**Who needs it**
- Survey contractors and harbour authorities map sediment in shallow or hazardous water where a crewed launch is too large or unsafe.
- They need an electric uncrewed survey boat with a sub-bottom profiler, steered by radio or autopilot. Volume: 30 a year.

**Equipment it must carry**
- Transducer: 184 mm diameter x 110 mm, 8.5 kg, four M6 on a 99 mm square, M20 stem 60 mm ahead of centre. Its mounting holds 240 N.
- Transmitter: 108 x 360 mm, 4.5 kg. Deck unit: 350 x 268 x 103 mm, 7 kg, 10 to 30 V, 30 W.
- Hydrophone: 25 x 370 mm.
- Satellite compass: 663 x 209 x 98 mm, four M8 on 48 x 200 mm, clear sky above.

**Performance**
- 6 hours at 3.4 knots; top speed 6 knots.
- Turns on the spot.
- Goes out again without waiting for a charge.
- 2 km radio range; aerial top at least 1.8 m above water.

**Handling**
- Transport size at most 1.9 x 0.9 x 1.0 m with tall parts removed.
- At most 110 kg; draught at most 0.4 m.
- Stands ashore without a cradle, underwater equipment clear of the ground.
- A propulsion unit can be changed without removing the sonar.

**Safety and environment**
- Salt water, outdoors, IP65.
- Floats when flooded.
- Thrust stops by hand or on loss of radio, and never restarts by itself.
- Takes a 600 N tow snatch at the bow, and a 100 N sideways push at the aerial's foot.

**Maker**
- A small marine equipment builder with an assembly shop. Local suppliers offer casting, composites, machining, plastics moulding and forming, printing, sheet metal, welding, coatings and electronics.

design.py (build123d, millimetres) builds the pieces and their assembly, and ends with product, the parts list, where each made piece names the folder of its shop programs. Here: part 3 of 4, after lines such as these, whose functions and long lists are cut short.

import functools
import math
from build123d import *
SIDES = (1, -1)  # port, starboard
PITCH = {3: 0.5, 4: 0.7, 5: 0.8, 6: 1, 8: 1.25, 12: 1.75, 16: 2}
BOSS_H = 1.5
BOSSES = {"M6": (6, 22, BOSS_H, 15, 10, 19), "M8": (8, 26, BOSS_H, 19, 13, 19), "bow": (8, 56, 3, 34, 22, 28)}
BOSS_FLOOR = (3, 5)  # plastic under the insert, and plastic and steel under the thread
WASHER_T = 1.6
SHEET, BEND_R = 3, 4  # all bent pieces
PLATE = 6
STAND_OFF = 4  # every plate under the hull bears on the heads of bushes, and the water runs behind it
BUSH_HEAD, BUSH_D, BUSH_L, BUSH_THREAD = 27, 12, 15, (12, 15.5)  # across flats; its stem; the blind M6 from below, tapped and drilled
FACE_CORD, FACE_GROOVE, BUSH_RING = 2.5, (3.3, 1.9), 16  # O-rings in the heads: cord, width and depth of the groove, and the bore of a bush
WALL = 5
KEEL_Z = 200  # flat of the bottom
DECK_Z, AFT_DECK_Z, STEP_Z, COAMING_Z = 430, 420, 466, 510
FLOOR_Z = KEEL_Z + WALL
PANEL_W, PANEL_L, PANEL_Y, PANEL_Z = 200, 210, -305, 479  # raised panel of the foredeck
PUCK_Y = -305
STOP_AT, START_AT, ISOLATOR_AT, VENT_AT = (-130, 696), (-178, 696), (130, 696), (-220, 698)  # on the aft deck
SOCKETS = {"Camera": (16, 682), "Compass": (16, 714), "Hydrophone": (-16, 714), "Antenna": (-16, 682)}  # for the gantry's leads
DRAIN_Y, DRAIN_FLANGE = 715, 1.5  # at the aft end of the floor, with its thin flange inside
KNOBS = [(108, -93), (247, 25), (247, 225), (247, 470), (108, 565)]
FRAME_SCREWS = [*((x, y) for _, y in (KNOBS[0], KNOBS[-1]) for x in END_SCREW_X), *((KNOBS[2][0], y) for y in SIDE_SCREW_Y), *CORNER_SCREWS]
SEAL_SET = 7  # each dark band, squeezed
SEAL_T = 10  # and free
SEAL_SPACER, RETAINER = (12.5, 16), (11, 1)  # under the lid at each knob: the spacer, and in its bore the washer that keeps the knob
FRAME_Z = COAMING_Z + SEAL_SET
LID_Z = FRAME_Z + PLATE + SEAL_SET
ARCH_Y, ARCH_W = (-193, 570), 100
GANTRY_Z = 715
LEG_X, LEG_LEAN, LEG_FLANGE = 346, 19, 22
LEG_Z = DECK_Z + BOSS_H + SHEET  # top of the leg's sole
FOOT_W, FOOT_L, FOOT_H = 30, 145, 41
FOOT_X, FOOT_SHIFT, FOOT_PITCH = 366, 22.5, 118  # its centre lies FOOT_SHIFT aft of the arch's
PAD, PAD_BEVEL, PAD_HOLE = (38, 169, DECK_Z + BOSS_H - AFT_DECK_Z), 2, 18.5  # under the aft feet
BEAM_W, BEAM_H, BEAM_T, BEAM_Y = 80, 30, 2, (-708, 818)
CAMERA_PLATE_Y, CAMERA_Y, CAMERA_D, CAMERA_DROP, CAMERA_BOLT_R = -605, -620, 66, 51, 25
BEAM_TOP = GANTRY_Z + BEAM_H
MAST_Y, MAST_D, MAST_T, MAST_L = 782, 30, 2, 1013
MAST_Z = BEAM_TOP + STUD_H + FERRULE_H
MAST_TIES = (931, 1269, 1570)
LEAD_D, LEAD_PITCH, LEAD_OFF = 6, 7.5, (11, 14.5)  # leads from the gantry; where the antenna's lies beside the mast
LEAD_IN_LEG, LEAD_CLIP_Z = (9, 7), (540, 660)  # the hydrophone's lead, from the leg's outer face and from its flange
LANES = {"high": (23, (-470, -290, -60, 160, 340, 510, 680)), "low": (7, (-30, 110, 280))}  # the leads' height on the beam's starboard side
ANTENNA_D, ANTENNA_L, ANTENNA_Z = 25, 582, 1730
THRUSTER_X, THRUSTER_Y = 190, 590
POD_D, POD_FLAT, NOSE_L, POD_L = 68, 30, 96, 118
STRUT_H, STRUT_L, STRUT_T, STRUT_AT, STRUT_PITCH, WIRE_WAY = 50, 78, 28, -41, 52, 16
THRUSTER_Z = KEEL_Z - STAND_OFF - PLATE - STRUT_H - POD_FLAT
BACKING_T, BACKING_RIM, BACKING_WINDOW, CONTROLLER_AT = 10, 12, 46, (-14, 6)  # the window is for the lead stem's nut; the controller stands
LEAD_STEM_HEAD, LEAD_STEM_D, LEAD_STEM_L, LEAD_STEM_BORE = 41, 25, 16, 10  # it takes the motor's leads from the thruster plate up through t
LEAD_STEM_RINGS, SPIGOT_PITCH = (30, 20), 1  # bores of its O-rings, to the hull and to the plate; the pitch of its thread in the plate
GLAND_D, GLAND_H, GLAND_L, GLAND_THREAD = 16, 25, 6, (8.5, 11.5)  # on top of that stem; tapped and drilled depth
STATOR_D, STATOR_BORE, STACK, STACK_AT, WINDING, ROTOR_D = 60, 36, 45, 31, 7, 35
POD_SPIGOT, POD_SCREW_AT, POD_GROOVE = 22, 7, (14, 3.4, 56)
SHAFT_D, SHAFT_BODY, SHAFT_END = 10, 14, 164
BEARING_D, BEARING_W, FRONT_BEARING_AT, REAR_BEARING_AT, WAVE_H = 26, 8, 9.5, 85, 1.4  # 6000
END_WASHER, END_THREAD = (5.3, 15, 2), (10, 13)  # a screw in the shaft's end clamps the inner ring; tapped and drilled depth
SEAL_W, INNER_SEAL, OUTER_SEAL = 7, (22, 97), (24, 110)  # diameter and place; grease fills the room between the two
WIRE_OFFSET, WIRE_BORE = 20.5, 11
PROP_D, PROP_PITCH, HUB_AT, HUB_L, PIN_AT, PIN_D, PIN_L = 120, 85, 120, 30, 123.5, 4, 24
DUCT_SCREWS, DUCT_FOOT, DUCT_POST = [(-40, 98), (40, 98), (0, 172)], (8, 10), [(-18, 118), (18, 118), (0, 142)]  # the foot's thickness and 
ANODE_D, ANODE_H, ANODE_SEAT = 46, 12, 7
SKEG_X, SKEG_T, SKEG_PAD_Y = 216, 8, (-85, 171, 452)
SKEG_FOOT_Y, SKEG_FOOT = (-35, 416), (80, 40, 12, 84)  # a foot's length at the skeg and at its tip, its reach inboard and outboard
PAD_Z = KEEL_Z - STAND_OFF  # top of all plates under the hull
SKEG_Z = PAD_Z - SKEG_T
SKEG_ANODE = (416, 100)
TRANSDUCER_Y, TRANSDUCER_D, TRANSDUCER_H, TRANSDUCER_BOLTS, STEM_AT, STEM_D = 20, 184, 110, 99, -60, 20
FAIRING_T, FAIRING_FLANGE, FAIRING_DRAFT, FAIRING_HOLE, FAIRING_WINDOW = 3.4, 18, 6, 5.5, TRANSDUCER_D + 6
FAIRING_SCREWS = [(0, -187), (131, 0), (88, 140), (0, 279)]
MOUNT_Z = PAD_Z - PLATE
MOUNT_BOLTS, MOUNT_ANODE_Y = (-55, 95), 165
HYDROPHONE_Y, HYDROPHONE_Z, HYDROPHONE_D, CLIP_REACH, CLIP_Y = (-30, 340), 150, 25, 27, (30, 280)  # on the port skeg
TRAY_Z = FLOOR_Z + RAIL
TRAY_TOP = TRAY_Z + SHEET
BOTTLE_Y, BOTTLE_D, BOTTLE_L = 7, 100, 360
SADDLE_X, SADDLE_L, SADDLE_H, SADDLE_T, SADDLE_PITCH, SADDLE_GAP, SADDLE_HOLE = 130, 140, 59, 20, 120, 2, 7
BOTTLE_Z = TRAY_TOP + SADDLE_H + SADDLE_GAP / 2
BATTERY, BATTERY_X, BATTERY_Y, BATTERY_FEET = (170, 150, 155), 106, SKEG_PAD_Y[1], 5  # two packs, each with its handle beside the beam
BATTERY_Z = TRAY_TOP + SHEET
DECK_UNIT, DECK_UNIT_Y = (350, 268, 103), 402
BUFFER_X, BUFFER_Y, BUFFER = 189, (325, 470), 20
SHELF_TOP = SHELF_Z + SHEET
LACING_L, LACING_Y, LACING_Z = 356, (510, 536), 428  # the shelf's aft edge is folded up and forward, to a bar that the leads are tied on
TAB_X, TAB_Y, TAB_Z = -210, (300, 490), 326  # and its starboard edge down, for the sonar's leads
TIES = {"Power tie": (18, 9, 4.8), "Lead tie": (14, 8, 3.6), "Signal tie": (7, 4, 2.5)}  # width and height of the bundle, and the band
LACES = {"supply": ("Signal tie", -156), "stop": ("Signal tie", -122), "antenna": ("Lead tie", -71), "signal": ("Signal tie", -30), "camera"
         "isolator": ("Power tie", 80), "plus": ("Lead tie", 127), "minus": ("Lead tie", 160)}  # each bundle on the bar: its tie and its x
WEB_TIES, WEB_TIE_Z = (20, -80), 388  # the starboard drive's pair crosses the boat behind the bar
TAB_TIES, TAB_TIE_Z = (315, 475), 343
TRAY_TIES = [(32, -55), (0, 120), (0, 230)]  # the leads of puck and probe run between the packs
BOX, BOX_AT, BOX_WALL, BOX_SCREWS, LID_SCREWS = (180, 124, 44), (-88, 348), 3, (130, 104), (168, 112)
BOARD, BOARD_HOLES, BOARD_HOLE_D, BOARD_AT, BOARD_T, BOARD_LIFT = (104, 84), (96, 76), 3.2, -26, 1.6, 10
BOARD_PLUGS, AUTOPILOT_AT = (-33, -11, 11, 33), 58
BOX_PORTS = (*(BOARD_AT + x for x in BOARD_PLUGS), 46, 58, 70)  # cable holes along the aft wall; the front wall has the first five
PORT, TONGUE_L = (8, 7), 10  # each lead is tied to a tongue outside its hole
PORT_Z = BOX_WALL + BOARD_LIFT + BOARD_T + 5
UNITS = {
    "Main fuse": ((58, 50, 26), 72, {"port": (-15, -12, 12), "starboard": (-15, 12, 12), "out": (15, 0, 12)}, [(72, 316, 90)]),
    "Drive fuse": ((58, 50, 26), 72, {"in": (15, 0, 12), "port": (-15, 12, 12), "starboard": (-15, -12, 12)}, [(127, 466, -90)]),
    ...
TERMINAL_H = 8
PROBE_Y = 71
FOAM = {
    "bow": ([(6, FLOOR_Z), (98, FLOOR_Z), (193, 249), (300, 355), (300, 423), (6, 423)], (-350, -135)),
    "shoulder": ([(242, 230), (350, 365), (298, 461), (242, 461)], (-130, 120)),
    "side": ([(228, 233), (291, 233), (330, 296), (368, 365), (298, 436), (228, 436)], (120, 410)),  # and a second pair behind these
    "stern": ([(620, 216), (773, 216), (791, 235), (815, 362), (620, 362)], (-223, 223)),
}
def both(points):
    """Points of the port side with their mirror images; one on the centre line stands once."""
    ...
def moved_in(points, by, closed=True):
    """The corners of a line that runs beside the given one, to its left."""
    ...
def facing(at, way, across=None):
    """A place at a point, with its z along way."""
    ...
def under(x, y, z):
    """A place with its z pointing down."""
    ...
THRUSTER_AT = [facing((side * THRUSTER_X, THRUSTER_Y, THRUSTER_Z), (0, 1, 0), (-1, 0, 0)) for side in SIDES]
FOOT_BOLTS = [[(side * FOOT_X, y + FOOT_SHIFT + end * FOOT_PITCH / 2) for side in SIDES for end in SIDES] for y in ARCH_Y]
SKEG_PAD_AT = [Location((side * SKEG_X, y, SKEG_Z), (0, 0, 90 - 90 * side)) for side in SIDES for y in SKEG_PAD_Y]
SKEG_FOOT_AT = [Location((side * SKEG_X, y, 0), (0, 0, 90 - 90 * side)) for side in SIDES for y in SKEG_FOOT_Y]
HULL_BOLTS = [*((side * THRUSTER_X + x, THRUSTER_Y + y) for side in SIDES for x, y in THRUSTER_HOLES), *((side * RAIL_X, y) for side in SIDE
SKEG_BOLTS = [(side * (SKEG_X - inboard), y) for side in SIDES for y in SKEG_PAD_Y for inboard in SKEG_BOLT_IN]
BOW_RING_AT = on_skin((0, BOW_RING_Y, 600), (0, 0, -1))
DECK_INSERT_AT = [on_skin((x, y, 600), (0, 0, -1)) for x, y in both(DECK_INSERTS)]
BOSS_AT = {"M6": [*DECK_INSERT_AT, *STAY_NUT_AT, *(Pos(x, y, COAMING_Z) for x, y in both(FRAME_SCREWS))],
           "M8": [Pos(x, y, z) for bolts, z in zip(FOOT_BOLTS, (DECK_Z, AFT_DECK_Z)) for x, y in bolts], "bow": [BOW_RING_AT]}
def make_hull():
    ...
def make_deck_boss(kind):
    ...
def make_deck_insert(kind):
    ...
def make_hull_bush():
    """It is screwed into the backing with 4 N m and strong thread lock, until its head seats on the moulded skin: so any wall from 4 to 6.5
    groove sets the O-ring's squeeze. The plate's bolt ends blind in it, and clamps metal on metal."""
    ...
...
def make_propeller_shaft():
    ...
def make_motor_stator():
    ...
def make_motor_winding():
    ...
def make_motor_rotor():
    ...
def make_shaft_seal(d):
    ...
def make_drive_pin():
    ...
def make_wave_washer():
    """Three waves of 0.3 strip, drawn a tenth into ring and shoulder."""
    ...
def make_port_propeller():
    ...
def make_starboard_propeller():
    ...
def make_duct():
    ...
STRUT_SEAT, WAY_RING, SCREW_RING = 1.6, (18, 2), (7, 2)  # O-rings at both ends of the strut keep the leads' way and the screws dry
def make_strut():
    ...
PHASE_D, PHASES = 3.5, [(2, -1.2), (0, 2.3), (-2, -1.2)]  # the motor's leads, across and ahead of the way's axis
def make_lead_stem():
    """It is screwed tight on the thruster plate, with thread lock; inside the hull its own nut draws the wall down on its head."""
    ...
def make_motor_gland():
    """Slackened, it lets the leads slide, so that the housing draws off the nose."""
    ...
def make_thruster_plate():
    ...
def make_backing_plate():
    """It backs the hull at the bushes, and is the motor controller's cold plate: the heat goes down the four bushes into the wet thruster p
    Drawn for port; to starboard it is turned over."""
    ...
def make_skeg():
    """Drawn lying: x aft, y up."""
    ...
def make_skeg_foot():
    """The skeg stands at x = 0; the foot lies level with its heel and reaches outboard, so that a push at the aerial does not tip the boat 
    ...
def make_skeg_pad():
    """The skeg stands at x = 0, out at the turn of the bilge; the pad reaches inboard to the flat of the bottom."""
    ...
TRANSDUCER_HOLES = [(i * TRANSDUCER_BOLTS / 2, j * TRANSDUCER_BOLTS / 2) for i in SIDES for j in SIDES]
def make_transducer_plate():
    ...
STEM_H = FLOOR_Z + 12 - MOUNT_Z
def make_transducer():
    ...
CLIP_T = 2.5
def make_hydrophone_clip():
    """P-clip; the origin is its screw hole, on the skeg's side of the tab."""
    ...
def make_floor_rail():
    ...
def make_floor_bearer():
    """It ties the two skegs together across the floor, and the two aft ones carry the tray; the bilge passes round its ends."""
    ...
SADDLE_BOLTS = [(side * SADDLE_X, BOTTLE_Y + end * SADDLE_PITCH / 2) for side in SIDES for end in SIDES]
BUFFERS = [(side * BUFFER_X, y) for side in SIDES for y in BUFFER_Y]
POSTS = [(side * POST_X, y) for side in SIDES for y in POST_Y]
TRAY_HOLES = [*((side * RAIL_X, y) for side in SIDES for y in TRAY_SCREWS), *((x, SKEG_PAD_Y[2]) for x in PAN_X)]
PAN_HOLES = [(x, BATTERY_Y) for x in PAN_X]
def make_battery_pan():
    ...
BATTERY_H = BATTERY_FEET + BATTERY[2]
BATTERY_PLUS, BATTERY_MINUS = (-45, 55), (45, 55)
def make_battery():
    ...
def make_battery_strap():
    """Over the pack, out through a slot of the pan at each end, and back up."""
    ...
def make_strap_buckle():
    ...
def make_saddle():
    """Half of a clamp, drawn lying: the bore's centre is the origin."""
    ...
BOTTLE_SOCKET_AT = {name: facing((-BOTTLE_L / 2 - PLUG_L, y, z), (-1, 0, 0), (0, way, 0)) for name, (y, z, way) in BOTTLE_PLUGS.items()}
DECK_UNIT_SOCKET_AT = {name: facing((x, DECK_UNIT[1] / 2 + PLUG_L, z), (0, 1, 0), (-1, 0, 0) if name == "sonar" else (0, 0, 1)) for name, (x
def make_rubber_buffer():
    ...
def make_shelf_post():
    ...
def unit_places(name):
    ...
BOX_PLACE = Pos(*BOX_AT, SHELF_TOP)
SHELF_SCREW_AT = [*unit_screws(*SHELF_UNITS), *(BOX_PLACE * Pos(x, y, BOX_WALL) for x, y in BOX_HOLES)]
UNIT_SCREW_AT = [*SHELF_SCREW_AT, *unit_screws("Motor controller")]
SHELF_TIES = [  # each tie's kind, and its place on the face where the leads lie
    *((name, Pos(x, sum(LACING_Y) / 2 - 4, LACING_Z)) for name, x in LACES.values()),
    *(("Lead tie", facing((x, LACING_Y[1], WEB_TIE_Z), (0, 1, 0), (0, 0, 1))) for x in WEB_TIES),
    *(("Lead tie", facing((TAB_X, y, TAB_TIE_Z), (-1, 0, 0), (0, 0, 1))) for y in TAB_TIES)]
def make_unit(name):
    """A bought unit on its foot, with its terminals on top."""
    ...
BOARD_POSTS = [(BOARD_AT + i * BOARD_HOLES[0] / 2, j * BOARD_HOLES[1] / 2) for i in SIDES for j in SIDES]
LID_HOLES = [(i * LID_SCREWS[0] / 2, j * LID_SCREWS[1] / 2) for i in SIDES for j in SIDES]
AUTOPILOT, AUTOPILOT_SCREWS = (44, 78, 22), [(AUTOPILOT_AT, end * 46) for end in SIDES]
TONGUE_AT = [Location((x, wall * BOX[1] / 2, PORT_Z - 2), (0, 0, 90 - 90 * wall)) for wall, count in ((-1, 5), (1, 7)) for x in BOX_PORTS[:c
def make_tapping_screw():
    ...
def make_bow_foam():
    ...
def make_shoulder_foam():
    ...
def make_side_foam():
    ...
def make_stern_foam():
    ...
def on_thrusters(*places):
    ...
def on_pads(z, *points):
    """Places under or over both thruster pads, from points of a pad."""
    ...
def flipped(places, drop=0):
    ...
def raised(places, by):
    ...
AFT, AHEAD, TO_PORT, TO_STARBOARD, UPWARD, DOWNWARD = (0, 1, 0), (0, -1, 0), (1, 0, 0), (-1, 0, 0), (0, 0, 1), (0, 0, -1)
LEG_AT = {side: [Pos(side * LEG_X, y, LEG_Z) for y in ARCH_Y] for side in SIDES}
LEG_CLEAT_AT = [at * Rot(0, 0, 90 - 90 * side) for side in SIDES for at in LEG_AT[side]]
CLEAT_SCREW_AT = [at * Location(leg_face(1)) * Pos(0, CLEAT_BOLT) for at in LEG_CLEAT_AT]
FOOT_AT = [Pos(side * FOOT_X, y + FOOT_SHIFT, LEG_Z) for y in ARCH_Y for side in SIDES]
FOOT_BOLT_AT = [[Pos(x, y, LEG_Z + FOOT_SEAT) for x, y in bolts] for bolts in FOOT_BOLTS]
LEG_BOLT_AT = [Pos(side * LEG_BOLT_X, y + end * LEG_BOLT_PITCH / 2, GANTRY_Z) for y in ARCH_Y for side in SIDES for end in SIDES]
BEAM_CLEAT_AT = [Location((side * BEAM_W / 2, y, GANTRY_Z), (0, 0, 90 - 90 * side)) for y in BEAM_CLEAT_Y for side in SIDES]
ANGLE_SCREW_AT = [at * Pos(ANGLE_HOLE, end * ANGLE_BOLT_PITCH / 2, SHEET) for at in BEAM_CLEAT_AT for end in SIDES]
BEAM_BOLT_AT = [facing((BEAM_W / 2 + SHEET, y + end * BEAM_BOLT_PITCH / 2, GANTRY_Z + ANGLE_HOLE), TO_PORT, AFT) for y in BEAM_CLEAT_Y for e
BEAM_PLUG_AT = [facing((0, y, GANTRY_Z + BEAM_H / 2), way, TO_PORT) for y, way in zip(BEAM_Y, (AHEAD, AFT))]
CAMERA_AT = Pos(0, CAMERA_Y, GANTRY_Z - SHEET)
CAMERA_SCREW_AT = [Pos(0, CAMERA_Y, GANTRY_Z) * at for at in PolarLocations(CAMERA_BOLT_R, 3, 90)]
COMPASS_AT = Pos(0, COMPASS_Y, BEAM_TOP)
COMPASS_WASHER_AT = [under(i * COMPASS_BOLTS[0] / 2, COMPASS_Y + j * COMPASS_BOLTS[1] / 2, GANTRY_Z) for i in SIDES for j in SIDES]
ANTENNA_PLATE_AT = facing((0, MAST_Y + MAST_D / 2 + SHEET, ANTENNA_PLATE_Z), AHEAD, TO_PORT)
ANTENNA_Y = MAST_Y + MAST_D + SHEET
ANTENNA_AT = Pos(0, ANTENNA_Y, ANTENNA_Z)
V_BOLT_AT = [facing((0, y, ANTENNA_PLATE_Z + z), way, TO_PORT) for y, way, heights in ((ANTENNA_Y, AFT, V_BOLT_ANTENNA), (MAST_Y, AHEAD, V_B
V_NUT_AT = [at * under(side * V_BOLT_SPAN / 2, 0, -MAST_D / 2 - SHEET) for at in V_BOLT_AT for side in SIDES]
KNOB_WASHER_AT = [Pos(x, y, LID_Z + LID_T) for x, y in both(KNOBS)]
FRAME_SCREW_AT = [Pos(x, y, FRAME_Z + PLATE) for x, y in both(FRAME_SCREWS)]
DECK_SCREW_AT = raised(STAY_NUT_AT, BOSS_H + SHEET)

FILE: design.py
RING_WASHER_AT = BOW_RING_AT * Pos(0, 0, BOSSES["bow"][2])
RING_BOLT_AT = RING_WASHER_AT * Pos(0, 0, WASHER_T)  # set with thread lock
THROUGH_DECK = {"Puck": Pos(0, PUCK_Y, PANEL_Z), "Stop button": Pos(*STOP_AT, STEP_Z), "Start button": Pos(*START_AT, STEP_Z), "Vent": Pos(*VENT_AT, STEP_Z),
                "Drain plug": Pos(0, DRAIN_Y, FLOOR_Z)}
SOCKET_AT = {name: Pos(*at, STEP_Z) for name, at in SOCKETS.items()}
PLUG_AT = {name: at * Pos(0, 0, SOCKET_FLANGE) for name, at in SOCKET_AT.items()}
FOAM_AT = {name: [Location((0, sum(span) / 2, 0), (0, 0, 90 - 90 * side)) for side in SIDES] for name, (_, span) in FOAM.items()}
SIDE_FOAM_L, SIDE_FOAM_OUT = FOAM["side"][1][1] - FOAM["side"][1][0], 6  # the second pair stands further out, where the hull is wider
BEHIND_DECK = {name: at * under(0, 0, -WALL) for name, at in THROUGH_DECK.items()}

BUSH_AT = [Pos(x, y, KEEL_Z) for x, y in HULL_BOLTS + SKEG_BOLTS]
LEAD_STEM_AT = on_pads(KEEL_Z, (0, STRUT_AT))
BACKING_AT = [Location((side * THRUSTER_X, THRUSTER_Y, FLOOR_Z + BACKING_T * (side < 0)), (0, 90 - 90 * side, 0)) for side in SIDES]
BEARING_AT = on_thrusters(Pos(0, 0, FRONT_BEARING_AT), Pos(0, 0, REAR_BEARING_AT))
END_WASHER_AT = on_thrusters(under(0, 0, FRONT_BEARING_AT))
CAP_SCREW_AT = on_thrusters(*(Pos(x, y, FRONT_SHOULDER + SHEET) for x, y in CAP_SCREWS))
POD_SCREW_PLACES = on_thrusters(*POD_SCREW_AT_PLACES)
STRUT_RING_Z = (THRUSTER_Z + POD_FLAT + STRUT_SEAT / 2, MOUNT_Z - STRUT_SEAT / 2)
STRUT_RING_AT = [at for z in STRUT_RING_Z for at in on_pads(z, (0, STRUT_AT))]
SCREW_RING_AT = [at for z in STRUT_RING_Z for at in on_pads(z, *((0, y) for y in STRUT_SCREWS))]
STRUT_SCREW_AT = on_pads(PAD_Z, *((0, y) for y in STRUT_SCREWS))
DUCT_WASHER_AT = flipped(on_pads(MOUNT_Z - DUCT_FOOT[0], *DUCT_SCREWS))
HULL_BOLT_AT = [under(x, y, MOUNT_Z) for x, y in HULL_BOLTS]
SKEG_WASHER_AT = [under(x, y, SKEG_Z) for x, y in SKEG_BOLTS]
TRANSDUCER_AT = Pos(0, TRANSDUCER_Y, MOUNT_Z)
TRANSDUCER_SCREW_AT = [TRANSDUCER_AT * Pos(x, y, PLATE) for x, y in TRANSDUCER_HOLES]
FAIRING_SCREW_AT = [TRANSDUCER_AT * under(x, y, -FAIRING_T) for x, y in both(FAIRING_SCREWS)]
CLIP_AT = [facing((SKEG_X + SKEG_T / 2, y, HYDROPHONE_Z + CLIP_REACH), TO_STARBOARD, UPWARD) for y in CLIP_Y]
HYDROPHONE_X = SKEG_X + SKEG_T / 2 + CLIP_T + HYDROPHONE_D / 2
# One anode on each wet assembly of aluminium; its screw joins it to a bare thread.
ANODE_AT = [*on_thrusters(NOSE_FRONT), *(facing((side * (SKEG_X - SKEG_T / 2), *SKEG_ANODE), (-side, 0, 0)) for side in SIDES), TRANSDUCER_AT * under(0, MOUNT_ANODE_Y, 0)]

PACK_AT = [Pos(side * BATTERY_X, BATTERY_Y, TRAY_TOP) for side in SIDES]
TRAY_NUT_AT = [under(x, y, TRAY_Z) for x, y in SADDLE_BOLTS + BUFFERS]
TRAY_SCREW_AT = [*(Pos(x, y, TRAY_TOP) for x, y in TRAY_HOLES), *(Pos(x, y, BATTERY_Z) for x, y in PAN_HOLES)]
POST_SCREW_AT = [*(under(x, y, TRAY_Z) for x, y in POSTS), *(Pos(x, y, SHELF_TOP) for x, y in POSTS)]
SADDLE_AT = [facing((side * SADDLE_X, BOTTLE_Y, BOTTLE_Z), (way, 0, 0), AFT) for way in SIDES for side in SIDES]
SADDLE_WASHER_AT = [Pos(x, y, BOTTLE_Z + SADDLE_H + SADDLE_GAP / 2) for x, y in SADDLE_BOLTS]
DECK_UNIT_Z = TRAY_TOP + BUFFER
BOTTLE_AT, DECK_UNIT_AT = Pos(0, BOTTLE_Y, BOTTLE_Z), Pos(0, DECK_UNIT_Y, DECK_UNIT_Z)
BOTTLE_PLUG_AT = {name: BOTTLE_AT * at for name, at in BOTTLE_SOCKET_AT.items()}
DECK_UNIT_PLUG_AT = {name: DECK_UNIT_AT * at for name, at in DECK_UNIT_SOCKET_AT.items()}
HARNESS = [  # every tie inside the hull: its kind, its place, and what it is tied to
    *((name, at, "Shelf-1") for name, at in SHELF_TIES),
    *(("Signal tie", BOX_PLACE * at * Pos(0, TONGUE_L / 2), "Control box-1") for at in TONGUE_AT),
    *(("Signal tie", Pos(x, y, TRAY_TOP), "Equipment tray-1") for x, y in TRAY_TIES)]
TIE_AT = {kind: [at for name, at, _ in HARNESS if name == kind] for kind in TIES}
TIED_TO = {f"{kind}-{k}": piece for kind in TIES for k, piece in enumerate((piece for name, _, piece in HARNESS if name == kind), 1)}
BOARD_Z = BOX_WALL + BOARD_LIFT
BOX_SCREW_AT = [BOX_PLACE * Pos(x, y, z) for places, z in ((BOARD_POSTS, BOARD_Z + BOARD_T), (AUTOPILOT_SCREWS, BOARD_Z + 2), (LID_HOLES, BOX[2] + SHEET)) for x, y in places]


# ---------------------------------------------------------------- cables
def cable(d, finish, *corners):
    """A cable along straight runs, bent at four diameters where there is room."""
    corners = [Vector(p) for p in corners]
    ways = [(b - a).normalized() for a, b in zip(corners, corners[1:])]
    reach = [0, *(math.tan(math.radians(a.get_angle(b)) / 2) for a, b in zip(ways, ways[1:])), 0]
    room = [0.98 * (b - a).length / max(p + q, 1e-6) for a, b, p, q in zip(corners, corners[1:], reach, reach[1:])]
    through = [(corners[0], ways[0])]
    for k, (into, out) in enumerate(zip(ways, ways[1:]), 1):
        radius = min(4 * d, room[k - 1], room[k])
        sag = radius * (math.hypot(1, reach[k]) - 1)
        through += [(corners[k] - into * radius * reach[k], into), (corners[k] + (out - into).normalized() * sag, (into + out).normalized()),
                    (corners[k] + out * radius * reach[k], out)]
    through.append((corners[-1], ways[-1]))
    return {"d": d, "finish": finish, "through": [["hull", [round(v, 2) for v in p], [round(v, 4) for v in way]] for p, way in through]}


def terminal(name, which, copy=0):
    x, y, _ = UNITS[name][2][which]
    return (unit_places(name)[copy] * Pos(x, y, UNITS[name][0][2] + TERMINAL_H)).position


def at_height(point, z):
    return Vector(point.X, point.Y, z)


def over(a, b, z):
    """From one upright terminal to another, at height z."""
    return [a, at_height(a, z), at_height(b, z), b]


def from_box(port, wall, z, aside=0):
    """From the board or the autopilot out through a hole of the box's front (-1) or aft (1) wall, over its tongue, and on to height z."""
    x, start = BOX_AT[0] + BOX_PORTS[port] + aside, BOARD[1] / 2 - 5 if port < 4 else AUTOPILOT[1] / 2
    y = BOX_AT[1] + wall * (BOX[1] / 2 + TONGUE_L + 14)
    return [Vector(x, BOX_AT[1] + wall * start, SHELF_TOP + PORT_Z), Vector(x, y, SHELF_TOP + PORT_Z), Vector(x, y, z)]


def box_to(port, wall, end, z, aside=0):
    return [*from_box(port, wall, z, aside), at_height(end, z), end]


def laced(name, d, aside=0, start=495, end=555):
    """The two corners between which a lead lies on the lacing bar."""
    return [Vector(LACES[name][1] + aside, y, LACING_Z + d / 2) for y in (start, end)]


def up_to(start, corners):
    """From an upright terminal to the height of the first corner, and on."""
    return [start, at_height(start, corners[0].Z), *corners]


def down_to(end, z):
    return [at_height(end, z), end]


def battery_post(copy, at):
    return (PACK_AT[copy] * Pos(*at, SHEET + BATTERY_H + TERMINAL_H)).position


def to_isolator(stud):
    """Aft under the deck, and up to a stud of the isolator."""
    end = Vector(*ISOLATOR_AT, STEP_Z - ISOLATOR_DEPTH - TERMINAL_H) + Vector(ISOLATOR_STUDS[stud])
    return [(end.X, 630, 382), *down_to(end, 382)]


def to_plug(at, out):
    """The last two corners of a lead that ends in an angled plug."""
    return [(at * Pos(ELBOW_ARM + reach, 0, ELBOW)).position for reach in (out, 0)]


def phase(copy, k):
    """From a controller down through gland, stem and strut, and aft in the nose to the winding."""
    across, outward = PHASES[k]
    x, y, z = SIDES[copy] * THRUSTER_X + across, THRUSTER_Y + STRUT_AT - outward, THRUSTER_Z - WIRE_OFFSET - 1 - outward
    return [*over(terminal("Motor controller", k, copy), Vector(x, y, z), (273, 279, 265)[::SIDES[copy]][k]), (x, THRUSTER_Y + STACK_AT - WINDING, z)]


LANE_X, HIGH, LOW = -BEAM_W / 2 - LEAD_IN_LEG[1], GANTRY_Z + LANES["high"][0], GANTRY_Z + LANES["low"][0]
DROP = [(470, 686), (505, 658), (570, 628), (636, 594)]


def drop(name):
    """One of the four leads in the loop from the beam down to its plug on the aft deck."""
    x, y = SOCKETS[name]
    beside = 1 if y > min(at[1] for at in SOCKETS.values()) else -1
    end = (PLUG_AT[name] * Pos(0, 0, LEAD_PLUG_L)).position
    return [*(Vector(math.copysign(LEAD_PITCH / 2, x), *at) for at in moved_in(DROP, beside * LEAD_PITCH / 2, False)), at_height(end, end.Z + 38), end]


def in_leg(z):
    return (LEG_X + in_web(LEAD_IN_LEG[0], z - LEG_Z)[0], ARCH_Y[0] - ARCH_W / 2 + SHEET + LEAD_IN_LEG[1], z)


UNDER_ARCH = in_leg(GANTRY_Z - SHEET - LEAD_IN_LEG[1])
LEAD_CLIPS = [  # what each is stuck to, and where
    *(("Port leg-1", facing(in_leg(z), AFT, -leg_face(1).z_dir)) for z in LEAD_CLIP_Z),
    ("Cross member-1", facing((110, *UNDER_ARCH[1:]), DOWNWARD, AFT)),
    *(("Beam-1", facing((LANE_X, y, GANTRY_Z + z), TO_STARBOARD, way)) for (z, places), way in zip(LANES.values(), (DOWNWARD, UPWARD)) for y in places),
    ("Foot bracket-1", facing((FOOT_X - 7, ARCH_Y[0] + FOOT_SHIFT - FOOT_L / 2 - LEAD_IN_LEG[1], LEG_Z + 5), AHEAD, UPWARD))]  # takes the water's drag on the hydrophone's lead

def gantry_leads():
    """They snap into clips with their plugs on, and pass through no hole."""
    beside, behind, foot = Vector(LEAD_OFF[0], MAST_Y + LEAD_OFF[1], 0), Vector(-4, MAST_Y + 24, BEAM_TOP + LEAD_D / 2 + 1), LEAD_CLIPS[-1][1].position
    camera, compass = CAMERA_AT.position + Vector(0, CAMERA_D / 2, -6), (COMPASS_AT * COMPASS_SOCKET_AT * Pos(0, 0, LEAD_PLUG_L)).position
    return [
        cable(LEAD_D, "black rubber", camera, (0, -560, camera.Z), (LANE_X - 5, -535, camera.Z), (LANE_X, -500, HIGH), (LANE_X, 385, HIGH), (LANE_X, 432, 700), *drop("Camera")),
        cable(LEAD_D, "black rubber", compass, compass + Vector(0, 22, 0), (LANE_X - 10, 415, compass.Z), (LANE_X - 10, 445, 704), *drop("Compass")),
        cable(LEAD_D, "black rubber", (0, ANTENNA_Y, ANTENNA_Z - 22), (0, ANTENNA_Y, ANTENNA_Z - 45), at_height(beside, ANTENNA_Z - 110), at_height(beside, 880),
              at_height(behind, 820), behind, (LANE_X - 3, behind.Y, behind.Z), (LANE_X - 1, MAST_Y - 25, behind.Z), (LANE_X, MAST_Y - 65, HIGH),
              (LANE_X, 480, HIGH), (LANE_X - 20, 425, HIGH), (LANE_X - 14, 425, 684), *drop("Antenna")),
        cable(LEAD_D, "#1c2a44 rubber", (HYDROPHONE_X, HYDROPHONE_Y[0], HYDROPHONE_Z), (HYDROPHONE_X, -90, HYDROPHONE_Z), (222, -180, 196), (256, -205, 238), (400, -232, 413),
              (391, foot.Y, foot.Z), (325, foot.Y, foot.Z), (318, ARCH_Y[0] - 39, 460), in_leg(520), UNDER_ARCH, (30, *UNDER_ARCH[1:]),
              (-20, ARCH_Y[0], 692), (LANE_X, ARCH_Y[0] + 65, 692), (LANE_X, -100, LOW), (LANE_X, 340, LOW), (LANE_X, 395, 704), *drop("Hydrophone"))]


def under_socket(name, z, aside=0):
    """The first two corners of a lead from a deck socket's inner end."""
    start = SOCKET_AT[name].position + Vector(aside, 0, -SOCKET_STEM)
    return [start, at_height(start, z)]


def along_tab(d, above):
    """The sonar's leads keep to starboard: the corners between which one lies on the shelf's tab."""
    return [Vector(TAB_X - d / 2, y, TAB_TIE_Z + above) for y in (TAB_Y[0] - 40, TAB_Y[1] + 25)]


def socket_leads():
    switch, modem, level = terminal("Ethernet switch", "camera"), terminal("Radio modem", "antenna"), LACING_Z + LEAD_D / 2
    gps, wet = to_plug(DECK_UNIT_PLUG_AT["compass"], 24), to_plug(BOTTLE_PLUG_AT["hydrophone"], 35)
    grey, white = laced("antenna", 3, 1.6, 400, 570), laced("antenna", 3, 4.8, 495, 570)
    return [
        cable(LEAD_D, "blue rubber", *under_socket("Camera", level), *laced("camera", LEAD_D, -3.5, 510)[::-1], *down_to(switch, level)),
        cable(LEAD_D, "black rubber", *under_socket("Antenna", level), laced("antenna", LEAD_D, -3, end=580)[1], *down_to(modem, level)),
        cable(LEAD_D, "#1c2a44 rubber", *under_socket("Hydrophone", 385), (-200, 606, 385), *along_tab(LEAD_D, 4)[::-1], *wet),
        cable(4, "grey rubber", *under_socket("Compass", gps[0].Z, -4), *gps),
        cable(3, "grey rubber", *under_socket("Compass", 400), (-8, 668, 400), *grey[::-1], *from_box(2, -1, grey[0].Z)[::-1]),
        cable(3, "white rubber", *under_socket("Compass", 400, 4), (-4, 668, 400), *white[::-1], *from_box(4, 1, white[0].Z)[::-1])]


def between_packs(port, aside):
    """Along the tray under the two aft ones of its ties, and up to the front of the control box, so that no lead lies over the packs."""
    way_in, z = from_box(port, -1, 330)[::-1], TRAY_TOP + 1.5
    return [(aside, TRAY_TIES[1][1] - 15, z), (aside, way_in[0].Y, z), (aside, way_in[0].Y, 280), *way_in]


def across_boat(above, leave):
    """The corners between which a lead of the starboard drive lies on the bar's aft face."""
    return [Vector(x, LACING_Y[1] + 3.5, WEB_TIE_Z + above) for x in (WEB_TIES[0] + 30, leave)]


def power_cables():
    fuse, bus, drive = (functools.partial(terminal, name) for name in ("Drive fuse", "Bus bar", "Motor controller"))
    feed, back = laced("isolator", 9, -4.5), laced("isolator", 9, 4.5, 490)
    return [
        *(cable(7, "red rubber", *over(battery_post(k, BATTERY_PLUS), terminal("Main fuse", side), 436 + 14 * k)) for k, side in enumerate(("port", "starboard"))),
        *(cable(7, "black rubber", *over(battery_post(k, BATTERY_MINUS), bus("in"), 436 + 28 * k)) for k in (0, 1)),
        cable(9, "red rubber", *up_to(terminal("Main fuse", "out"), feed), *to_isolator("in")),
        cable(9, "red rubber", *up_to(terminal("Contactor", "in"), [Vector(back[0].X, 440, 462)]), *back, *to_isolator("out")),
        cable(9, "red rubber", *over(terminal("Contactor", "out"), fuse("in"), 461)),
        cable(7, "red rubber", *up_to(fuse("port"), laced("plus", 7, 3.5, 515, 570)), *down_to(drive("plus", 0), 340)),
        cable(7, "black rubber", *up_to(bus("port"), [Vector(178, 374, LACING_Z + 3.5)]), *laced("minus", 7, 3.5, end=566), *down_to(drive("minus", 0), 340)),
        cable(7, "red rubber", *up_to(fuse("starboard"), laced("plus", 7, -3.5, 515, 562)), (100, 558, WEB_TIE_Z + 3.5), *across_boat(3.5, -125), *down_to(drive("plus", 1), 330)),
        cable(7, "black rubber", *up_to(bus("starboard"), laced("minus", 7, -3.5, end=562)), (140, 558, WEB_TIE_Z - 3.5), *across_boat(-3.5, -105), *down_to(drive("minus", 1), 310)),
        *(cable(PHASE_D, finish, *phase(copy, k)) for copy in (0, 1) for k, finish in enumerate(("blue rubber", "yellow rubber", "green rubber")))]


def inboard_cables():
    stop, start = Vector(*STOP_AT, STEP_Z - WALL - 34), Vector(*START_AT, STEP_Z - START_DEPTH)
    supply, network, sonar = (to_plug(DECK_UNIT_PLUG_AT[name], out) for name, out in (("supply", 40), ("network", 40), ("sonar", 28)))
    link, drive, stem = to_plug(BOTTLE_PLUG_AT["deck unit"], 30), to_plug(BOTTLE_PLUG_AT["transducer"], 49), Vector(0, TRANSDUCER_Y + STEM_AT, MOUNT_Z + STEM_H)
    minus = terminal("Bus bar", "board")
    switch, probe, puck = terminal("Ethernet switch", "sonar"), Vector(0, PROBE_Y, TRAY_TOP + 10), Vector(0, PUCK_Y, PANEL_Z - WALL - 9)
    board_side, on_tray = Vector(BOX_AT[0] + BOARD_AT + BOARD[0] / 2 - 5, BOX_AT[1], SHELF_TOP + PORT_Z), TRAY_TOP + 1.5
    return [
        cable(3, "red rubber", *over(terminal("Contactor", "in"), terminal("Service fuse", "in"), 446)),
        cable(3, "red rubber", *over(terminal("Contactor", "out"), terminal("Precharge fuse", "in"), 446)),
        cable(3, "red rubber", *box_to(3, 1, terminal("Precharge fuse", "out"), 454, 2)),
        cable(3, "red rubber", *box_to(0, -1, terminal("Service fuse", "out"), 421, 1.7)),
        cable(3, "black rubber", *from_box(0, -1, 425, -1.7), (0, minus.Y, 425), *down_to(minus, 425)),
        cable(4, "grey rubber", *box_to(1, -1, terminal("Ethernet switch", "supply"), 436)),
        cable(3, "grey rubber", probe, at_height(probe, 250), (-1.7, PROBE_Y + 18, 250), *between_packs(3, -1.7)),
        cable(4, "grey rubber", *from_box(0, 1, LACING_Z + 2), *laced("supply", 4), *supply),
        cable(4, "grey rubber", *box_to(1, 1, terminal("Radio modem", "supply"), 424)),
        cable(4, "yellow rubber", *from_box(2, 1, LACING_Z + 2), *laced("stop", 4, end=575), (stop.X, 635, 405), *down_to(stop, 405)),
        cable(3, "yellow rubber", *over(stop + Vector(-4, 0, 0), start, 410)),
        cable(4, "yellow rubber", *box_to(3, 1, terminal("Contactor", "coil"), 460, -1.5)),
        cable(3, "white rubber", board_side, (BOX_AT[0] + AUTOPILOT_AT - AUTOPILOT[0] / 2, board_side.Y, board_side.Z)),
        cable(3, "white rubber", *box_to(6, 1, terminal("Control receiver", "out"), 408, 1.7)),
        cable(3, "blue rubber", *box_to(6, 1, terminal("Ethernet switch", "autopilot"), 420, -1.7)),
        *(cable(3, "white rubber", *from_box(5, 1, LACING_Z + 1.5, 1.7 * side), laced("signal", 3, 1.7 * side, end=end.Y)[1], *down_to(end, 268))
          for k, side in enumerate(SIDES) for end in [terminal("Motor controller", "signal", k)]),
        cable(3, "black rubber", puck, at_height(puck, 445), (0, -125, 330), (TRAY_TIES[0][0], -80, on_tray), (TRAY_TIES[0][0], PROBE_Y - 10, on_tray), *between_packs(4, 1.7)),
        cable(5, "blue rubber", *over(terminal("Ethernet switch", "modem"), terminal("Radio modem", "network"), 444)),
        cable(5, "blue rubber", *up_to(switch, laced("camera", 5, 3, 512, 558)), *network),
        cable(8, "black rubber", *link[::-1], *along_tab(8, -3), (-205, 570, 310), *sonar),
        cable(8, "black rubber", stem, at_height(stem, 248), (stem.X - 30, drive[0].Y, 256), *drive)]


# ---------------------------------------------------------------- names, order and ratings
def copies(name, count, first=1):
    return [f"{name}-{k}" for k in range(first, first + count)]


def put(names, way=UPWARD, travel=450):
    return {"put": [names] if isinstance(names, str) else names, "from": list(way), "travel": travel}


def driven(name, places, which=slice(None), travel=120):
    """Steps that bring copies in along their own axes, those of one direction together."""
    ways = {}
    for k, at in list(enumerate(places, 1))[which]:
        ways.setdefault(tuple(round(v, 4) + 0 for v in at.z_axis.direction), []).append(f"{name}-{k}")
    return [put(names, way, travel) for way, names in ways.items()]


def through_hatch(name, *moves):
    """A piece that goes under the deck: its moves from its place to below the hatch."""
    return {"put": [name], "path": [*map(list, moves), [0, 0, 450]]}


def group(name, *steps):
    return {"group": name, "steps": list(steps)}


def tied(piece):
    return {"put": [band for band, on in TIED_TO.items() if on == piece], "in_place": "tied"}


def anode_steps(k):
    return [step for name in ("Anode", "Anode screw") for step in driven(name, ANODE_AT, slice(k, k + 1), 30)]


def bush_steps():
    """Each bush is screwed in from below with its O-ring in the groove; from then on the backings are captive."""
    count = len(BUSH_AT)
    return [*(group(f"bush {k}", {"put": [f"Hull bush-{k}"]}, put(f"Bush O-ring-{k}", UPWARD, 20)) for k in range(1, count + 1)),
            *(put(f"@bush {k}", DOWNWARD, 60) for k in range(1, count + 1))]


def backing_steps(k, side):
    first = len(SHELF_SCREW_AT) + 2 * k
    return [group(f"{side} backing", {"put": [f"Backing plate-{k + 1}"]}, put(f"Motor controller-{k + 1}", UPWARD, 40),  # on heat paste
                  *(step for name in ("Unit spring washer", "Unit screw") for step in driven(name, UNIT_SCREW_AT, slice(first, first + 2)))),
            through_hatch(f"@{side} backing", (0, 0, 25), (-60 * SIDES[k], -260, 0))]


def skeg_steps(k, side):
    count = len(SKEG_BOLTS) // 2
    return [group(f"{side} skeg", {"put": [f"Skeg-{k + 1}"]}, put(copies("Skeg pad", len(SKEG_PAD_Y), len(SKEG_PAD_Y) * k + 1), UPWARD, 30),
                  put(copies("Skeg foot", len(SKEG_FOOT_Y), len(SKEG_FOOT_Y) * k + 1), DOWNWARD, 30), *anode_steps(k + 2)),
            put(f"@{side} skeg", DOWNWARD, 240),
            *(step for name in ("Skeg washer", "Skeg screw with thread lock") for step in driven(name, SKEG_WASHER_AT, slice(count * k, count * k + count)))]


def thruster_steps(k, side):
    """The thruster, and then its duct and propeller, go on with the skeg in place, and come off so."""
    one, two, three = (lambda name: f"{name}-{k + 1}"), (lambda name: copies(name, 2, 2 * k + 1)), (lambda name: copies(name, 3, 3 * k + 1))
    return [
        group(f"{side} rotor", {"put": [one("Propeller shaft")]}, put(one("Motor rotor"), AHEAD, 80), put(one("Bearing cap"), AHEAD, 40),
              *(put([inner, outer], way, 100) for inner, outer, way in zip(two("Bearing inner ring"), two("Bearing outer ring"), (AHEAD, AFT))),
              put(one("End washer"), AHEAD, 20), put(one("End screw with thread lock"), AHEAD, 30)),
        group(f"{side} nose", {"put": [one("Pod nose")]}, put(one("Pod O-ring"), AFT, 20), *anode_steps(k), put(f"@{side} rotor", AFT, 40),
              put(copies("Cap screw with thread lock", len(CAP_SCREWS), len(CAP_SCREWS) * k + 1), AFT, 170)),
        group(f"{side} lead stem", {"put": [one("Lead stem")]}, put(one("Lead stem O-ring"), UPWARD, 30), put(one("Spigot O-ring"), DOWNWARD, 20)),
        group(f"{side} thruster", {"put": [one("Pod housing")]}, put([one("Motor stator"), *two("Motor winding")], AHEAD, 100), put(one("Wave washer"), AHEAD, 110),
              put(f"@{side} nose", AHEAD, 180), *driven("Pod screw with thread lock", POD_SCREW_PLACES, slice(3 * k, 3 * k + 3)),
              put([one("Strut O-ring"), *two("Strut screw O-ring")], UPWARD, 20), put(one("Strut"), UPWARD, 40),
              put([f"Strut O-ring-{k + 3}", *copies("Strut screw O-ring", 2, 2 * k + 5)], UPWARD, 20), put(one("Thruster plate"), UPWARD, 40),
              put(two("Strut screw with thread lock"), UPWARD, 90), put(f"@{side} lead stem", UPWARD, 20), put(one("Motor gland"), UPWARD, 20),
              put(one("Inner shaft seal"), AFT, 80), put(one("Seal grease"), AFT, 80), put(one("Shaft seal"), AFT, 80)),
        {"put": [f"@{side} thruster"], "path": [[0, 0, -LEAD_STEM_L - GLAND_H - 1], [0, 380, 0]]},
        *driven("Hull bolt with thread lock", HULL_BOLT_AT, slice(4 * k, 4 * k + 4)),
        through_hatch(one("Lead stem nut"), (0, 0, 60), (-60 * SIDES[k], -200, 0)),
        put(one("Drive pin"), (-SIDES[k], 0, 0), 60), put(one("Duct"), AFT, 160),
        *(put(three(name), DOWNWARD, 160) for name in ("Duct washer", "Duct spring washer", "Duct screw with thread lock")),
        put(f"{side.capitalize()} propeller-1", AFT, 120), put(one("Propeller washer"), AFT, 100), put(one("Propeller nut"), AFT, 100)]


YELLOW = "#f4d21c plastic"


def made(folder, material, finish, **more):
    return {"folder": folder, "material": material, "finish": finish, **more}


def stainless(name, **more):
    return {"bought": name, "material": "stainless steel 316", "finish": "stainless steel", **more}


def bought(name, material, finish, grams, *threads, **more):
    return {"bought": name, "material": material, "finish": finish, "grams": grams, **({"threads": list(threads)} if threads else {}), **more}


def thread(male, d, start, end, at=(0, 0), pitch=None):
    return {"male": male, "d": d, "pitch": pitch or PITCH.get(d, 1.5), "from": [*at, start], "to": [*at, end]}


def deck_boss(kind, name, boss_grams, insert_grams):
    """The two pieces of a boss."""
    d, flange, high, _, _, depth = BOSSES[kind]
    unit = f"spin-weld boss of HDPE, flange {flange}, with a blind stainless M{d} insert moulded in"
    return {name.format("boss"): bought(unit, "HDPE", YELLOW, boss_grams),
            name.format("insert"): stainless(unit, grams=insert_grams, threads=[thread(False, d, high, BOSS_FLOOR[1] - depth)])}


def bush_threads(places, high):
    return [thread(False, BUSH_D, 0, high, at) for at in places]


def socket_threads(places):
    return [{"male": False, "d": 12, "pitch": 1, "from": list(at.position), "to": list((at * Pos(0, 0, -PLUG_THREAD)).position)} for at in places.values()]


def deck_socket(name, mouth):
    return bought(f"panel socket {name}, IP68 mated or not, M16 x 1.5 stem with O-ring, with its lead", "stainless steel 316", "stainless steel", 20,
                  thread(True, 16, 0, -SOCKET_STEM, pitch=1.5), mouth)


def lead_plug(name, nose):
    return bought(f"shielded screw plug {name}, IP68, moulded on its lead", "stainless steel 316", "black plastic", 35, nose)


def locknut(name, d):
    return bought(name, "PA6", "black plastic", 3, thread(False, d, 0, 5, pitch=1.5))


if __name__ == "__main__":
    port_leg, starboard_leg, leg_cleat, foot, foot_pad = make_port_leg(), make_starboard_leg(), make_leg_cleat(), make_foot_bracket(), make_foot_pad()
    cross_member, beam_cleat, beam_plug = make_cross_member(), make_beam_cleat(), make_beam_plug()
    knob, v_bolt, tie, lead_clip, anode = make_hatch_knob(), make_v_bolt(), make_cable_tie(), make_lead_clip(), make_anode()
    bow_foam, shoulder_foam, side_foam, socket, plug = make_bow_foam(), make_shoulder_foam(), make_side_foam(), make_deck_socket(), make_lead_plug()
    housing, nose, shaft, duct, strut = make_pod_housing(), make_pod_nose(), make_propeller_shaft(), make_duct(), make_strut()
    stator, winding, rotor, gland = make_motor_stator(), make_motor_winding(), make_motor_rotor(), make_motor_gland()
    inner_seal, outer_seal, wave_washer, drive_pin = make_shaft_seal(INNER_SEAL[0]), make_shaft_seal(OUTER_SEAL[0]), make_wave_washer(), make_drive_pin()
    pod_ring, strut_ring, screw_ring = make_o_ring(55, 2.5), make_o_ring(*WAY_RING), make_o_ring(*SCREW_RING)
    thruster_plate, backing_plate, bush, lead_stem, bearing_cap = make_thruster_plate(), make_backing_plate(), make_hull_bush(), make_lead_stem(), make_bearing_cap()
    bush_ring, stem_ring, spigot_ring = (make_o_ring(bore, FACE_CORD) for bore in (BUSH_RING, *LEAD_STEM_RINGS))
    skeg, skeg_pad, bearer, pan, battery, angled_plug = make_skeg(), make_skeg_pad(), make_floor_bearer(), make_battery_pan(), make_battery(), make_angled_plug()
    clip, rail, saddle, buffer, post = make_hydrophone_clip(), make_floor_rail(), make_saddle(), make_rubber_buffer(), make_shelf_post()
    strap, buckle, controller, tapping_screw, skeg_foot = make_battery_strap(), make_strap_buckle(), make_unit("Motor controller"), make_tapping_screw(), make_skeg_foot()
    assembly = Compound(children=[
        Pos(0, 0, 0) * make_hull(),  # Hull-1
        *[at * make_deck_boss("M6") for at in BOSS_AT["M6"]],  # Deck boss M6
        *[at * make_deck_insert("M6") for at in BOSS_AT["M6"]],  # Deck insert M6
        *[at * make_deck_boss("M8") for at in BOSS_AT["M8"]],  # Deck boss M8
        *[at * make_deck_insert("M8") for at in BOSS_AT["M8"]],  # Deck insert M8
        BOW_RING_AT * make_deck_boss("bow"),  # Bow boss-1
        BOW_RING_AT * make_deck_insert("bow"),  # Bow insert-1
        *[at * make_ring(6.4, 18, WASHER_T) for at in raised(DECK_INSERT_AT, BOSS_H)],  # Blanking washer
        *[at * make_screw(7380, 6, 12) for at in raised(DECK_INSERT_AT, BOSS_H + WASHER_T)],  # Blanking screw
        RING_WASHER_AT * make_ring(8.4, 22, WASHER_T),  # Ring washer-1
        RING_BOLT_AT * make_ring_bolt(),  # Ring bolt-1
        RING_BOLT_AT * Pos(0, 0, 12) * Rot(17, 0, 0) * Pos(0, -22, 0) * make_bow_ring(),  # Bow ring-1
        THROUGH_DECK["Puck"] * make_puck(),  # Puck-1
        BEHIND_DECK["Puck"] * make_locknut(16),  # Puck nut-1
        SOCKET_AT["Camera"] * socket,  # Camera socket-1
        SOCKET_AT["Compass"] * socket,  # Compass socket-1
        SOCKET_AT["Hydrophone"] * socket,  # Hydrophone socket-1
        SOCKET_AT["Antenna"] * make_deck_socket(True),  # Antenna socket-1
        *[at * make_locknut(16) for at in flipped(SOCKET_AT.values(), WALL)],  # Socket nut
        PLUG_AT["Camera"] * plug,  # Camera plug-1
        *[at * plug for at in (PLUG_AT["Compass"], COMPASS_AT * COMPASS_SOCKET_AT)],  # Compass plug
        PLUG_AT["Hydrophone"] * plug,  # Hydrophone plug-1
        PLUG_AT["Antenna"] * make_lead_plug(True),  # Antenna plug-1
        THROUGH_DECK["Stop button"] * make_stop_body(),  # Stop button-1
        THROUGH_DECK["Stop button"] * make_stop_head(),  # Stop button head-1
        BEHIND_DECK["Stop button"] * make_locknut(22),  # Stop button nut-1
        THROUGH_DECK["Start button"] * make_start_body(),  # Start button-1
        THROUGH_DECK["Start button"] * make_start_cap(),  # Start button cap-1
        BEHIND_DECK["Start button"] * make_locknut(22),  # Start button nut-1
        Pos(*ISOLATOR_AT, STEP_Z) * make_isolator(),  # Isolator-1
        Pos(*ISOLATOR_AT, STEP_Z) * make_isolator_key(),  # Isolator key-1
        Pos(*ISOLATOR_AT, STEP_Z) * make_locknut(22),  # Isolator nut-1
        THROUGH_DECK["Vent"] * make_vent(),  # Vent-1
        BEHIND_DECK["Vent"] * make_locknut(12),  # Vent nut-1
        THROUGH_DECK["Drain plug"] * make_drain_plug(),  # Drain plug-1
        BEHIND_DECK["Drain plug"] * make_locknut(20),  # Drain plug nut-1
        *[at * bow_foam for at in FOAM_AT["bow"]],  # Bow foam
        *[at * shoulder_foam for at in FOAM_AT["shoulder"]],  # Shoulder foam
        *[Pos(0, k * SIDE_FOAM_L) * at * Pos(k * SIDE_FOAM_OUT, 0) * side_foam for k in (0, 1) for at in FOAM_AT["side"]],  # Side foam
        Rot(0, 0, 90) * make_stern_foam(),  # Stern foam-1

        Pos(0, 0, COAMING_Z - (SEAL_T - SEAL_SET) / 2) * make_frame_gasket(),  # Frame gasket-1
        *[Pos(x, y, COAMING_Z + BOSS_H) * make_ring(6.4, 12, SEAL_SET - BOSS_H) for x, y in both(FRAME_SCREWS)],  # Frame spacer
        Pos(0, 0, FRAME_Z) * make_hatch_frame(),  # Hatch frame-1
        *[under(x, y, FRAME_Z) * make_clinch_nut(6) for x, y in both(KNOBS)],  # Knob nut
        *[at * make_screw(10642, 6, 25) for at in FRAME_SCREW_AT],  # Frame screw with thread lock
        Pos(0, 0, LID_Z - SEAL_T) * make_lid_seal(),  # Lid seal-1
        *[Pos(x, y, LID_Z - SEAL_SET) * make_ring(*SEAL_SPACER, SEAL_SET) for x, y in both(KNOBS)],  # Seal spacer
        *[Pos(x, y, LID_Z - SEAL_SET + 0.5) * make_ring(5.94, *RETAINER) for x, y in both(KNOBS)],  # Knob retainer
        Pos(0, 0, LID_Z) * make_hatch_lid(),  # Hatch lid-1
        *[at * make_ring(6.4, 18, WASHER_T) for at in KNOB_WASHER_AT],  # Knob washer
        *[at * knob for at in raised(KNOB_WASHER_AT, WASHER_T)],  # Hatch knob

        *[at * port_leg for at in LEG_AT[1]],  # Port leg
        *[at * starboard_leg for at in LEG_AT[-1]],  # Starboard leg
        *[at * leg_cleat for at in LEG_CLEAT_AT],  # Leg cleat
        *[at * make_clinch_nut(5) for at in flipped(CLEAT_SCREW_AT, 2 * SHEET)],  # Cleat nut
        *[at * make_screw(7380, 5, 10) for at in CLEAT_SCREW_AT],  # Cleat screw with thread lock
        *[at * make_ring(6.4, 12, WASHER_T) for at in DECK_SCREW_AT],  # Deck washer
        *[at * make_screw(7380, 6, 16) for at in raised(DECK_SCREW_AT, WASHER_T)],  # Deck screw with thread lock
        *[at * foot for at in FOOT_AT],  # Foot bracket
        *[Pos(side * FOOT_X, ARCH_Y[1] + FOOT_SHIFT, AFT_DECK_Z) * foot_pad for side in SIDES],  # Foot pad
        *[Pos(x, y, AFT_DECK_Z + BOSS_H) * make_ring(8.4, PAD_HOLE - 0.5, PAD[2] - BOSS_H) for x, y in FOOT_BOLTS[1]],  # Pad sleeve
        *[at * make_screw(4762, 8, 45) for at in FOOT_BOLT_AT[0]],  # Front foot bolt with thread lock
        *[at * make_screw(4762, 8, 55) for at in FOOT_BOLT_AT[1]],  # Aft foot bolt with thread lock
        *[Pos(0, y, GANTRY_Z) * cross_member for y in ARCH_Y],  # Cross member
        *[at * make_screw(7380, 6, 16) for at in LEG_BOLT_AT],  # Leg bolt
        *[at * make_nut(6) for at in flipped(LEG_BOLT_AT, 2 * SHEET)],  # Leg nut
        Pos(0, 0, GANTRY_Z) * make_beam(),  # Beam-1
        *[at * beam_plug for at in BEAM_PLUG_AT],  # Beam plug
        Pos(0, MAST_Y, GANTRY_Z + BEAM_T) * make_mast_block(),  # Mast block-1
        *[at * make_ring(5.3, BEAM_SLEEVE_D, BEAM_W - BEAM_T) for at in flipped(BEAM_BOLT_AT, SHEET)],  # Beam sleeve
        *[at * beam_cleat for at in BEAM_CLEAT_AT],  # Beam cleat
        *[at * make_screw(4762, 5, 95) for at in BEAM_BOLT_AT],  # Beam bolt
        *[at * make_nut(5) for at in flipped(BEAM_BOLT_AT, BEAM_W + 2 * SHEET)],  # Beam nut
        *[at * make_screw(7380, 5, 14) for at in ANGLE_SCREW_AT],  # Angle screw
        *[at * make_nut(5) for at in flipped(ANGLE_SCREW_AT, 2 * SHEET)],  # Angle nut
        Pos(0, CAMERA_PLATE_Y, GANTRY_Z) * make_camera_plate(),  # Camera plate-1
        CAMERA_AT * make_camera(),  # Camera-1
        CAMERA_AT * make_camera_window(),  # Camera window-1
        CAMERA_AT * make_camera_shade(),  # Camera shade-1
        *[at * make_screw(10642, 3, 10) for at in CAMERA_SCREW_AT],  # Camera screw with thread lock
        COMPASS_AT * make_compass_base(),  # Compass base-1
        COMPASS_AT * make_compass_radome(),  # Compass radome-1
        *[at * make_ring(8.4, SLEEVE_D, BEAM_H - BEAM_T) for at in flipped(COMPASS_WASHER_AT)],  # Compass sleeve
        *[at * make_ring(8.4, 18, 2) for at in COMPASS_WASHER_AT],  # Compass spring washer
        *[at * make_screw(7380, 8, 45) for at in raised(COMPASS_WASHER_AT, 2)],  # Compass bolt
        Pos(0, MAST_Y, BEAM_TOP) * make_mast_stud(),  # Mast stud-1
        under(0, MAST_Y, GANTRY_Z) * make_ring(13, 37, 3),  # Stud washer-1
        under(0, MAST_Y, GANTRY_Z - 3) * make_nut(12, False),  # Stud nut with thread lock-1
        Pos(0, MAST_Y, MAST_Z) * make_mast_ferrule(),  # Mast ferrule-1
        Pos(0, MAST_Y, MAST_Z) * LOCK_SCREW_AT * Pos(0, 0, (SHANK - MAST_D) / 2) * make_lock_screw(),  # Mast lock screw-1
        Pos(0, MAST_Y, MAST_Z) * make_mast_tube(),  # Mast tube-1
        Pos(0, MAST_Y, MAST_Z + MAST_L) * make_mast_cap(),  # Mast cap-1
        *[Pos(0, MAST_Y, z) * tie for z in MAST_TIES],  # Cable tie
        *[at * lead_clip for _, at in LEAD_CLIPS],  # Lead clip
        ANTENNA_PLATE_AT * make_antenna_plate(),  # Antenna plate-1
        *[at * v_bolt for at in V_BOLT_AT],  # V-bolt

        *[at * make_nut(5) for at in V_NUT_AT],  # V-bolt nut
        ANTENNA_AT * make_antenna(),  # Antenna-1
        ANTENNA_AT * make_antenna_sleeve(),  # Antenna sleeve-1
        ANTENNA_AT * make_antenna_tip(),  # Antenna tip-1

        *[at * housing for at in THRUSTER_AT],  # Pod housing
        *[at * nose for at in THRUSTER_AT],  # Pod nose
        *[at * pod_ring for at in raised(THRUSTER_AT, POD_GROOVE[0] + POD_GROOVE[1] / 2)],  # Pod O-ring
        *[at * make_screw(10642, 4, 12) for at in POD_SCREW_PLACES],  # Pod screw with thread lock
        *[at * stator for at in raised(THRUSTER_AT, STACK_AT)],  # Motor stator
        *[at * winding for at in on_thrusters(under(0, 0, STACK_AT), Pos(0, 0, BORE_END))],  # Motor winding
        *[at * rotor for at in raised(THRUSTER_AT, STACK_AT)],  # Motor rotor
        *[at * shaft for at in THRUSTER_AT],  # Propeller shaft
        *[at * make_ring(SHAFT_D, 15.1, BEARING_W) for at in BEARING_AT],  # Bearing inner ring
        *[at * make_ring(15.2, BEARING_D, BEARING_W) for at in BEARING_AT],  # Bearing outer ring
        *[at * bearing_cap for at in raised(THRUSTER_AT, FRONT_SHOULDER)],  # Bearing cap
        *[at * make_screw(7380, 3, 10) for at in CAP_SCREW_AT],  # Cap screw with thread lock
        *[at * make_ring(*END_WASHER) for at in END_WASHER_AT],  # End washer
        *[at * make_screw(7380, 5, 10) for at in raised(END_WASHER_AT, END_WASHER[2])],  # End screw with thread lock
        *[at * wave_washer for at in raised(THRUSTER_AT, REAR_BEARING_AT + BEARING_W)],  # Wave washer
        *[at * inner_seal for at in raised(THRUSTER_AT, INNER_SEAL[1])],  # Inner shaft seal
        *[at * make_ring(SHAFT_D + 1, INNER_SEAL[0], OUTER_SEAL[1] - INNER_SEAL[1] - SEAL_W) for at in raised(THRUSTER_AT, INNER_SEAL[1] + SEAL_W)],  # Seal grease
        *[at * outer_seal for at in raised(THRUSTER_AT, OUTER_SEAL[1])],  # Shaft seal
        *[at * drive_pin for at in on_thrusters(facing((-PIN_L / 2, 0, PIN_AT), TO_PORT))],  # Drive pin
        THRUSTER_AT[0] * Pos(0, 0, HUB_AT) * make_port_propeller(),  # Port propeller-1
        THRUSTER_AT[1] * Pos(0, 0, HUB_AT) * make_starboard_propeller(),  # Starboard propeller-1
        *[at * make_ring(8.4, 16, WASHER_T) for at in raised(THRUSTER_AT, HUB_AT + HUB_L)],  # Propeller washer
        *[at * make_nut(8) for at in raised(THRUSTER_AT, HUB_AT + HUB_L + WASHER_T)],  # Propeller nut
        *[at * strut for at in on_pads(THRUSTER_Z + POD_FLAT, (0, STRUT_AT))],  # Strut
        *[at * strut_ring for at in STRUT_RING_AT],  # Strut O-ring
        *[at * screw_ring for at in SCREW_RING_AT],  # Strut screw O-ring
        *[at * make_screw(10642, 6, 70) for at in STRUT_SCREW_AT],  # Strut screw with thread lock
        *[at * duct for at in THRUSTER_AT],  # Duct
        *[at * make_ring(5.3, 15, 1) for at in DUCT_WASHER_AT],  # Duct washer
        *[at * make_ring(5.3, 11, 1.2) for at in raised(DUCT_WASHER_AT, 1)],  # Duct spring washer
        *[at * make_screw(7380, 5, 16) for at in raised(DUCT_WASHER_AT, 2.2)],  # Duct screw with thread lock
        *[at * thruster_plate for at in on_pads(PAD_Z, (0, 0))],  # Thruster plate
        *[at * lead_stem for at in LEAD_STEM_AT],  # Lead stem
        *[at * stem_ring for at in raised(LEAD_STEM_AT, -FACE_GROOVE[1] / 2)],  # Lead stem O-ring
        *[at * spigot_ring for at in raised(LEAD_STEM_AT, FACE_GROOVE[1] / 2 - STAND_OFF)],  # Spigot O-ring
        *[at * make_locknut(LEAD_STEM_D) for at in raised(LEAD_STEM_AT, WALL)],  # Lead stem nut
        *[at * gland for at in raised(LEAD_STEM_AT, LEAD_STEM_L)],  # Motor gland
        *[at * backing_plate for at in BACKING_AT],  # Backing plate
        *[at * bush for at in BUSH_AT],  # Hull bush
        *[at * bush_ring for at in raised(BUSH_AT, -FACE_GROOVE[1] / 2)],  # Bush O-ring
        *[at * make_screw(7380, 6, 16) for at in HULL_BOLT_AT],  # Hull bolt with thread lock
        *[facing((side * SKEG_X, 0, 0), TO_PORT, AFT) * skeg for side in SIDES],  # Skeg
        *[at * skeg_pad for at in SKEG_PAD_AT],  # Skeg pad
        *[at * skeg_foot for at in SKEG_FOOT_AT],  # Skeg foot
        *[at * make_ring(6.4, 12, WASHER_T) for at in SKEG_WASHER_AT],  # Skeg washer
        *[at * make_screw(7380, 6, 20) for at in raised(SKEG_WASHER_AT, WASHER_T)],  # Skeg screw with thread lock
        *[at * anode for at in ANODE_AT],  # Anode
        *[at * make_screw(7380, 6, 16) for at in raised(ANODE_AT, ANODE_SEAT)],  # Anode screw

        TRANSDUCER_AT * make_transducer(),  # Transducer-1
        TRANSDUCER_AT * make_transducer_plate(),  # Transducer plate-1
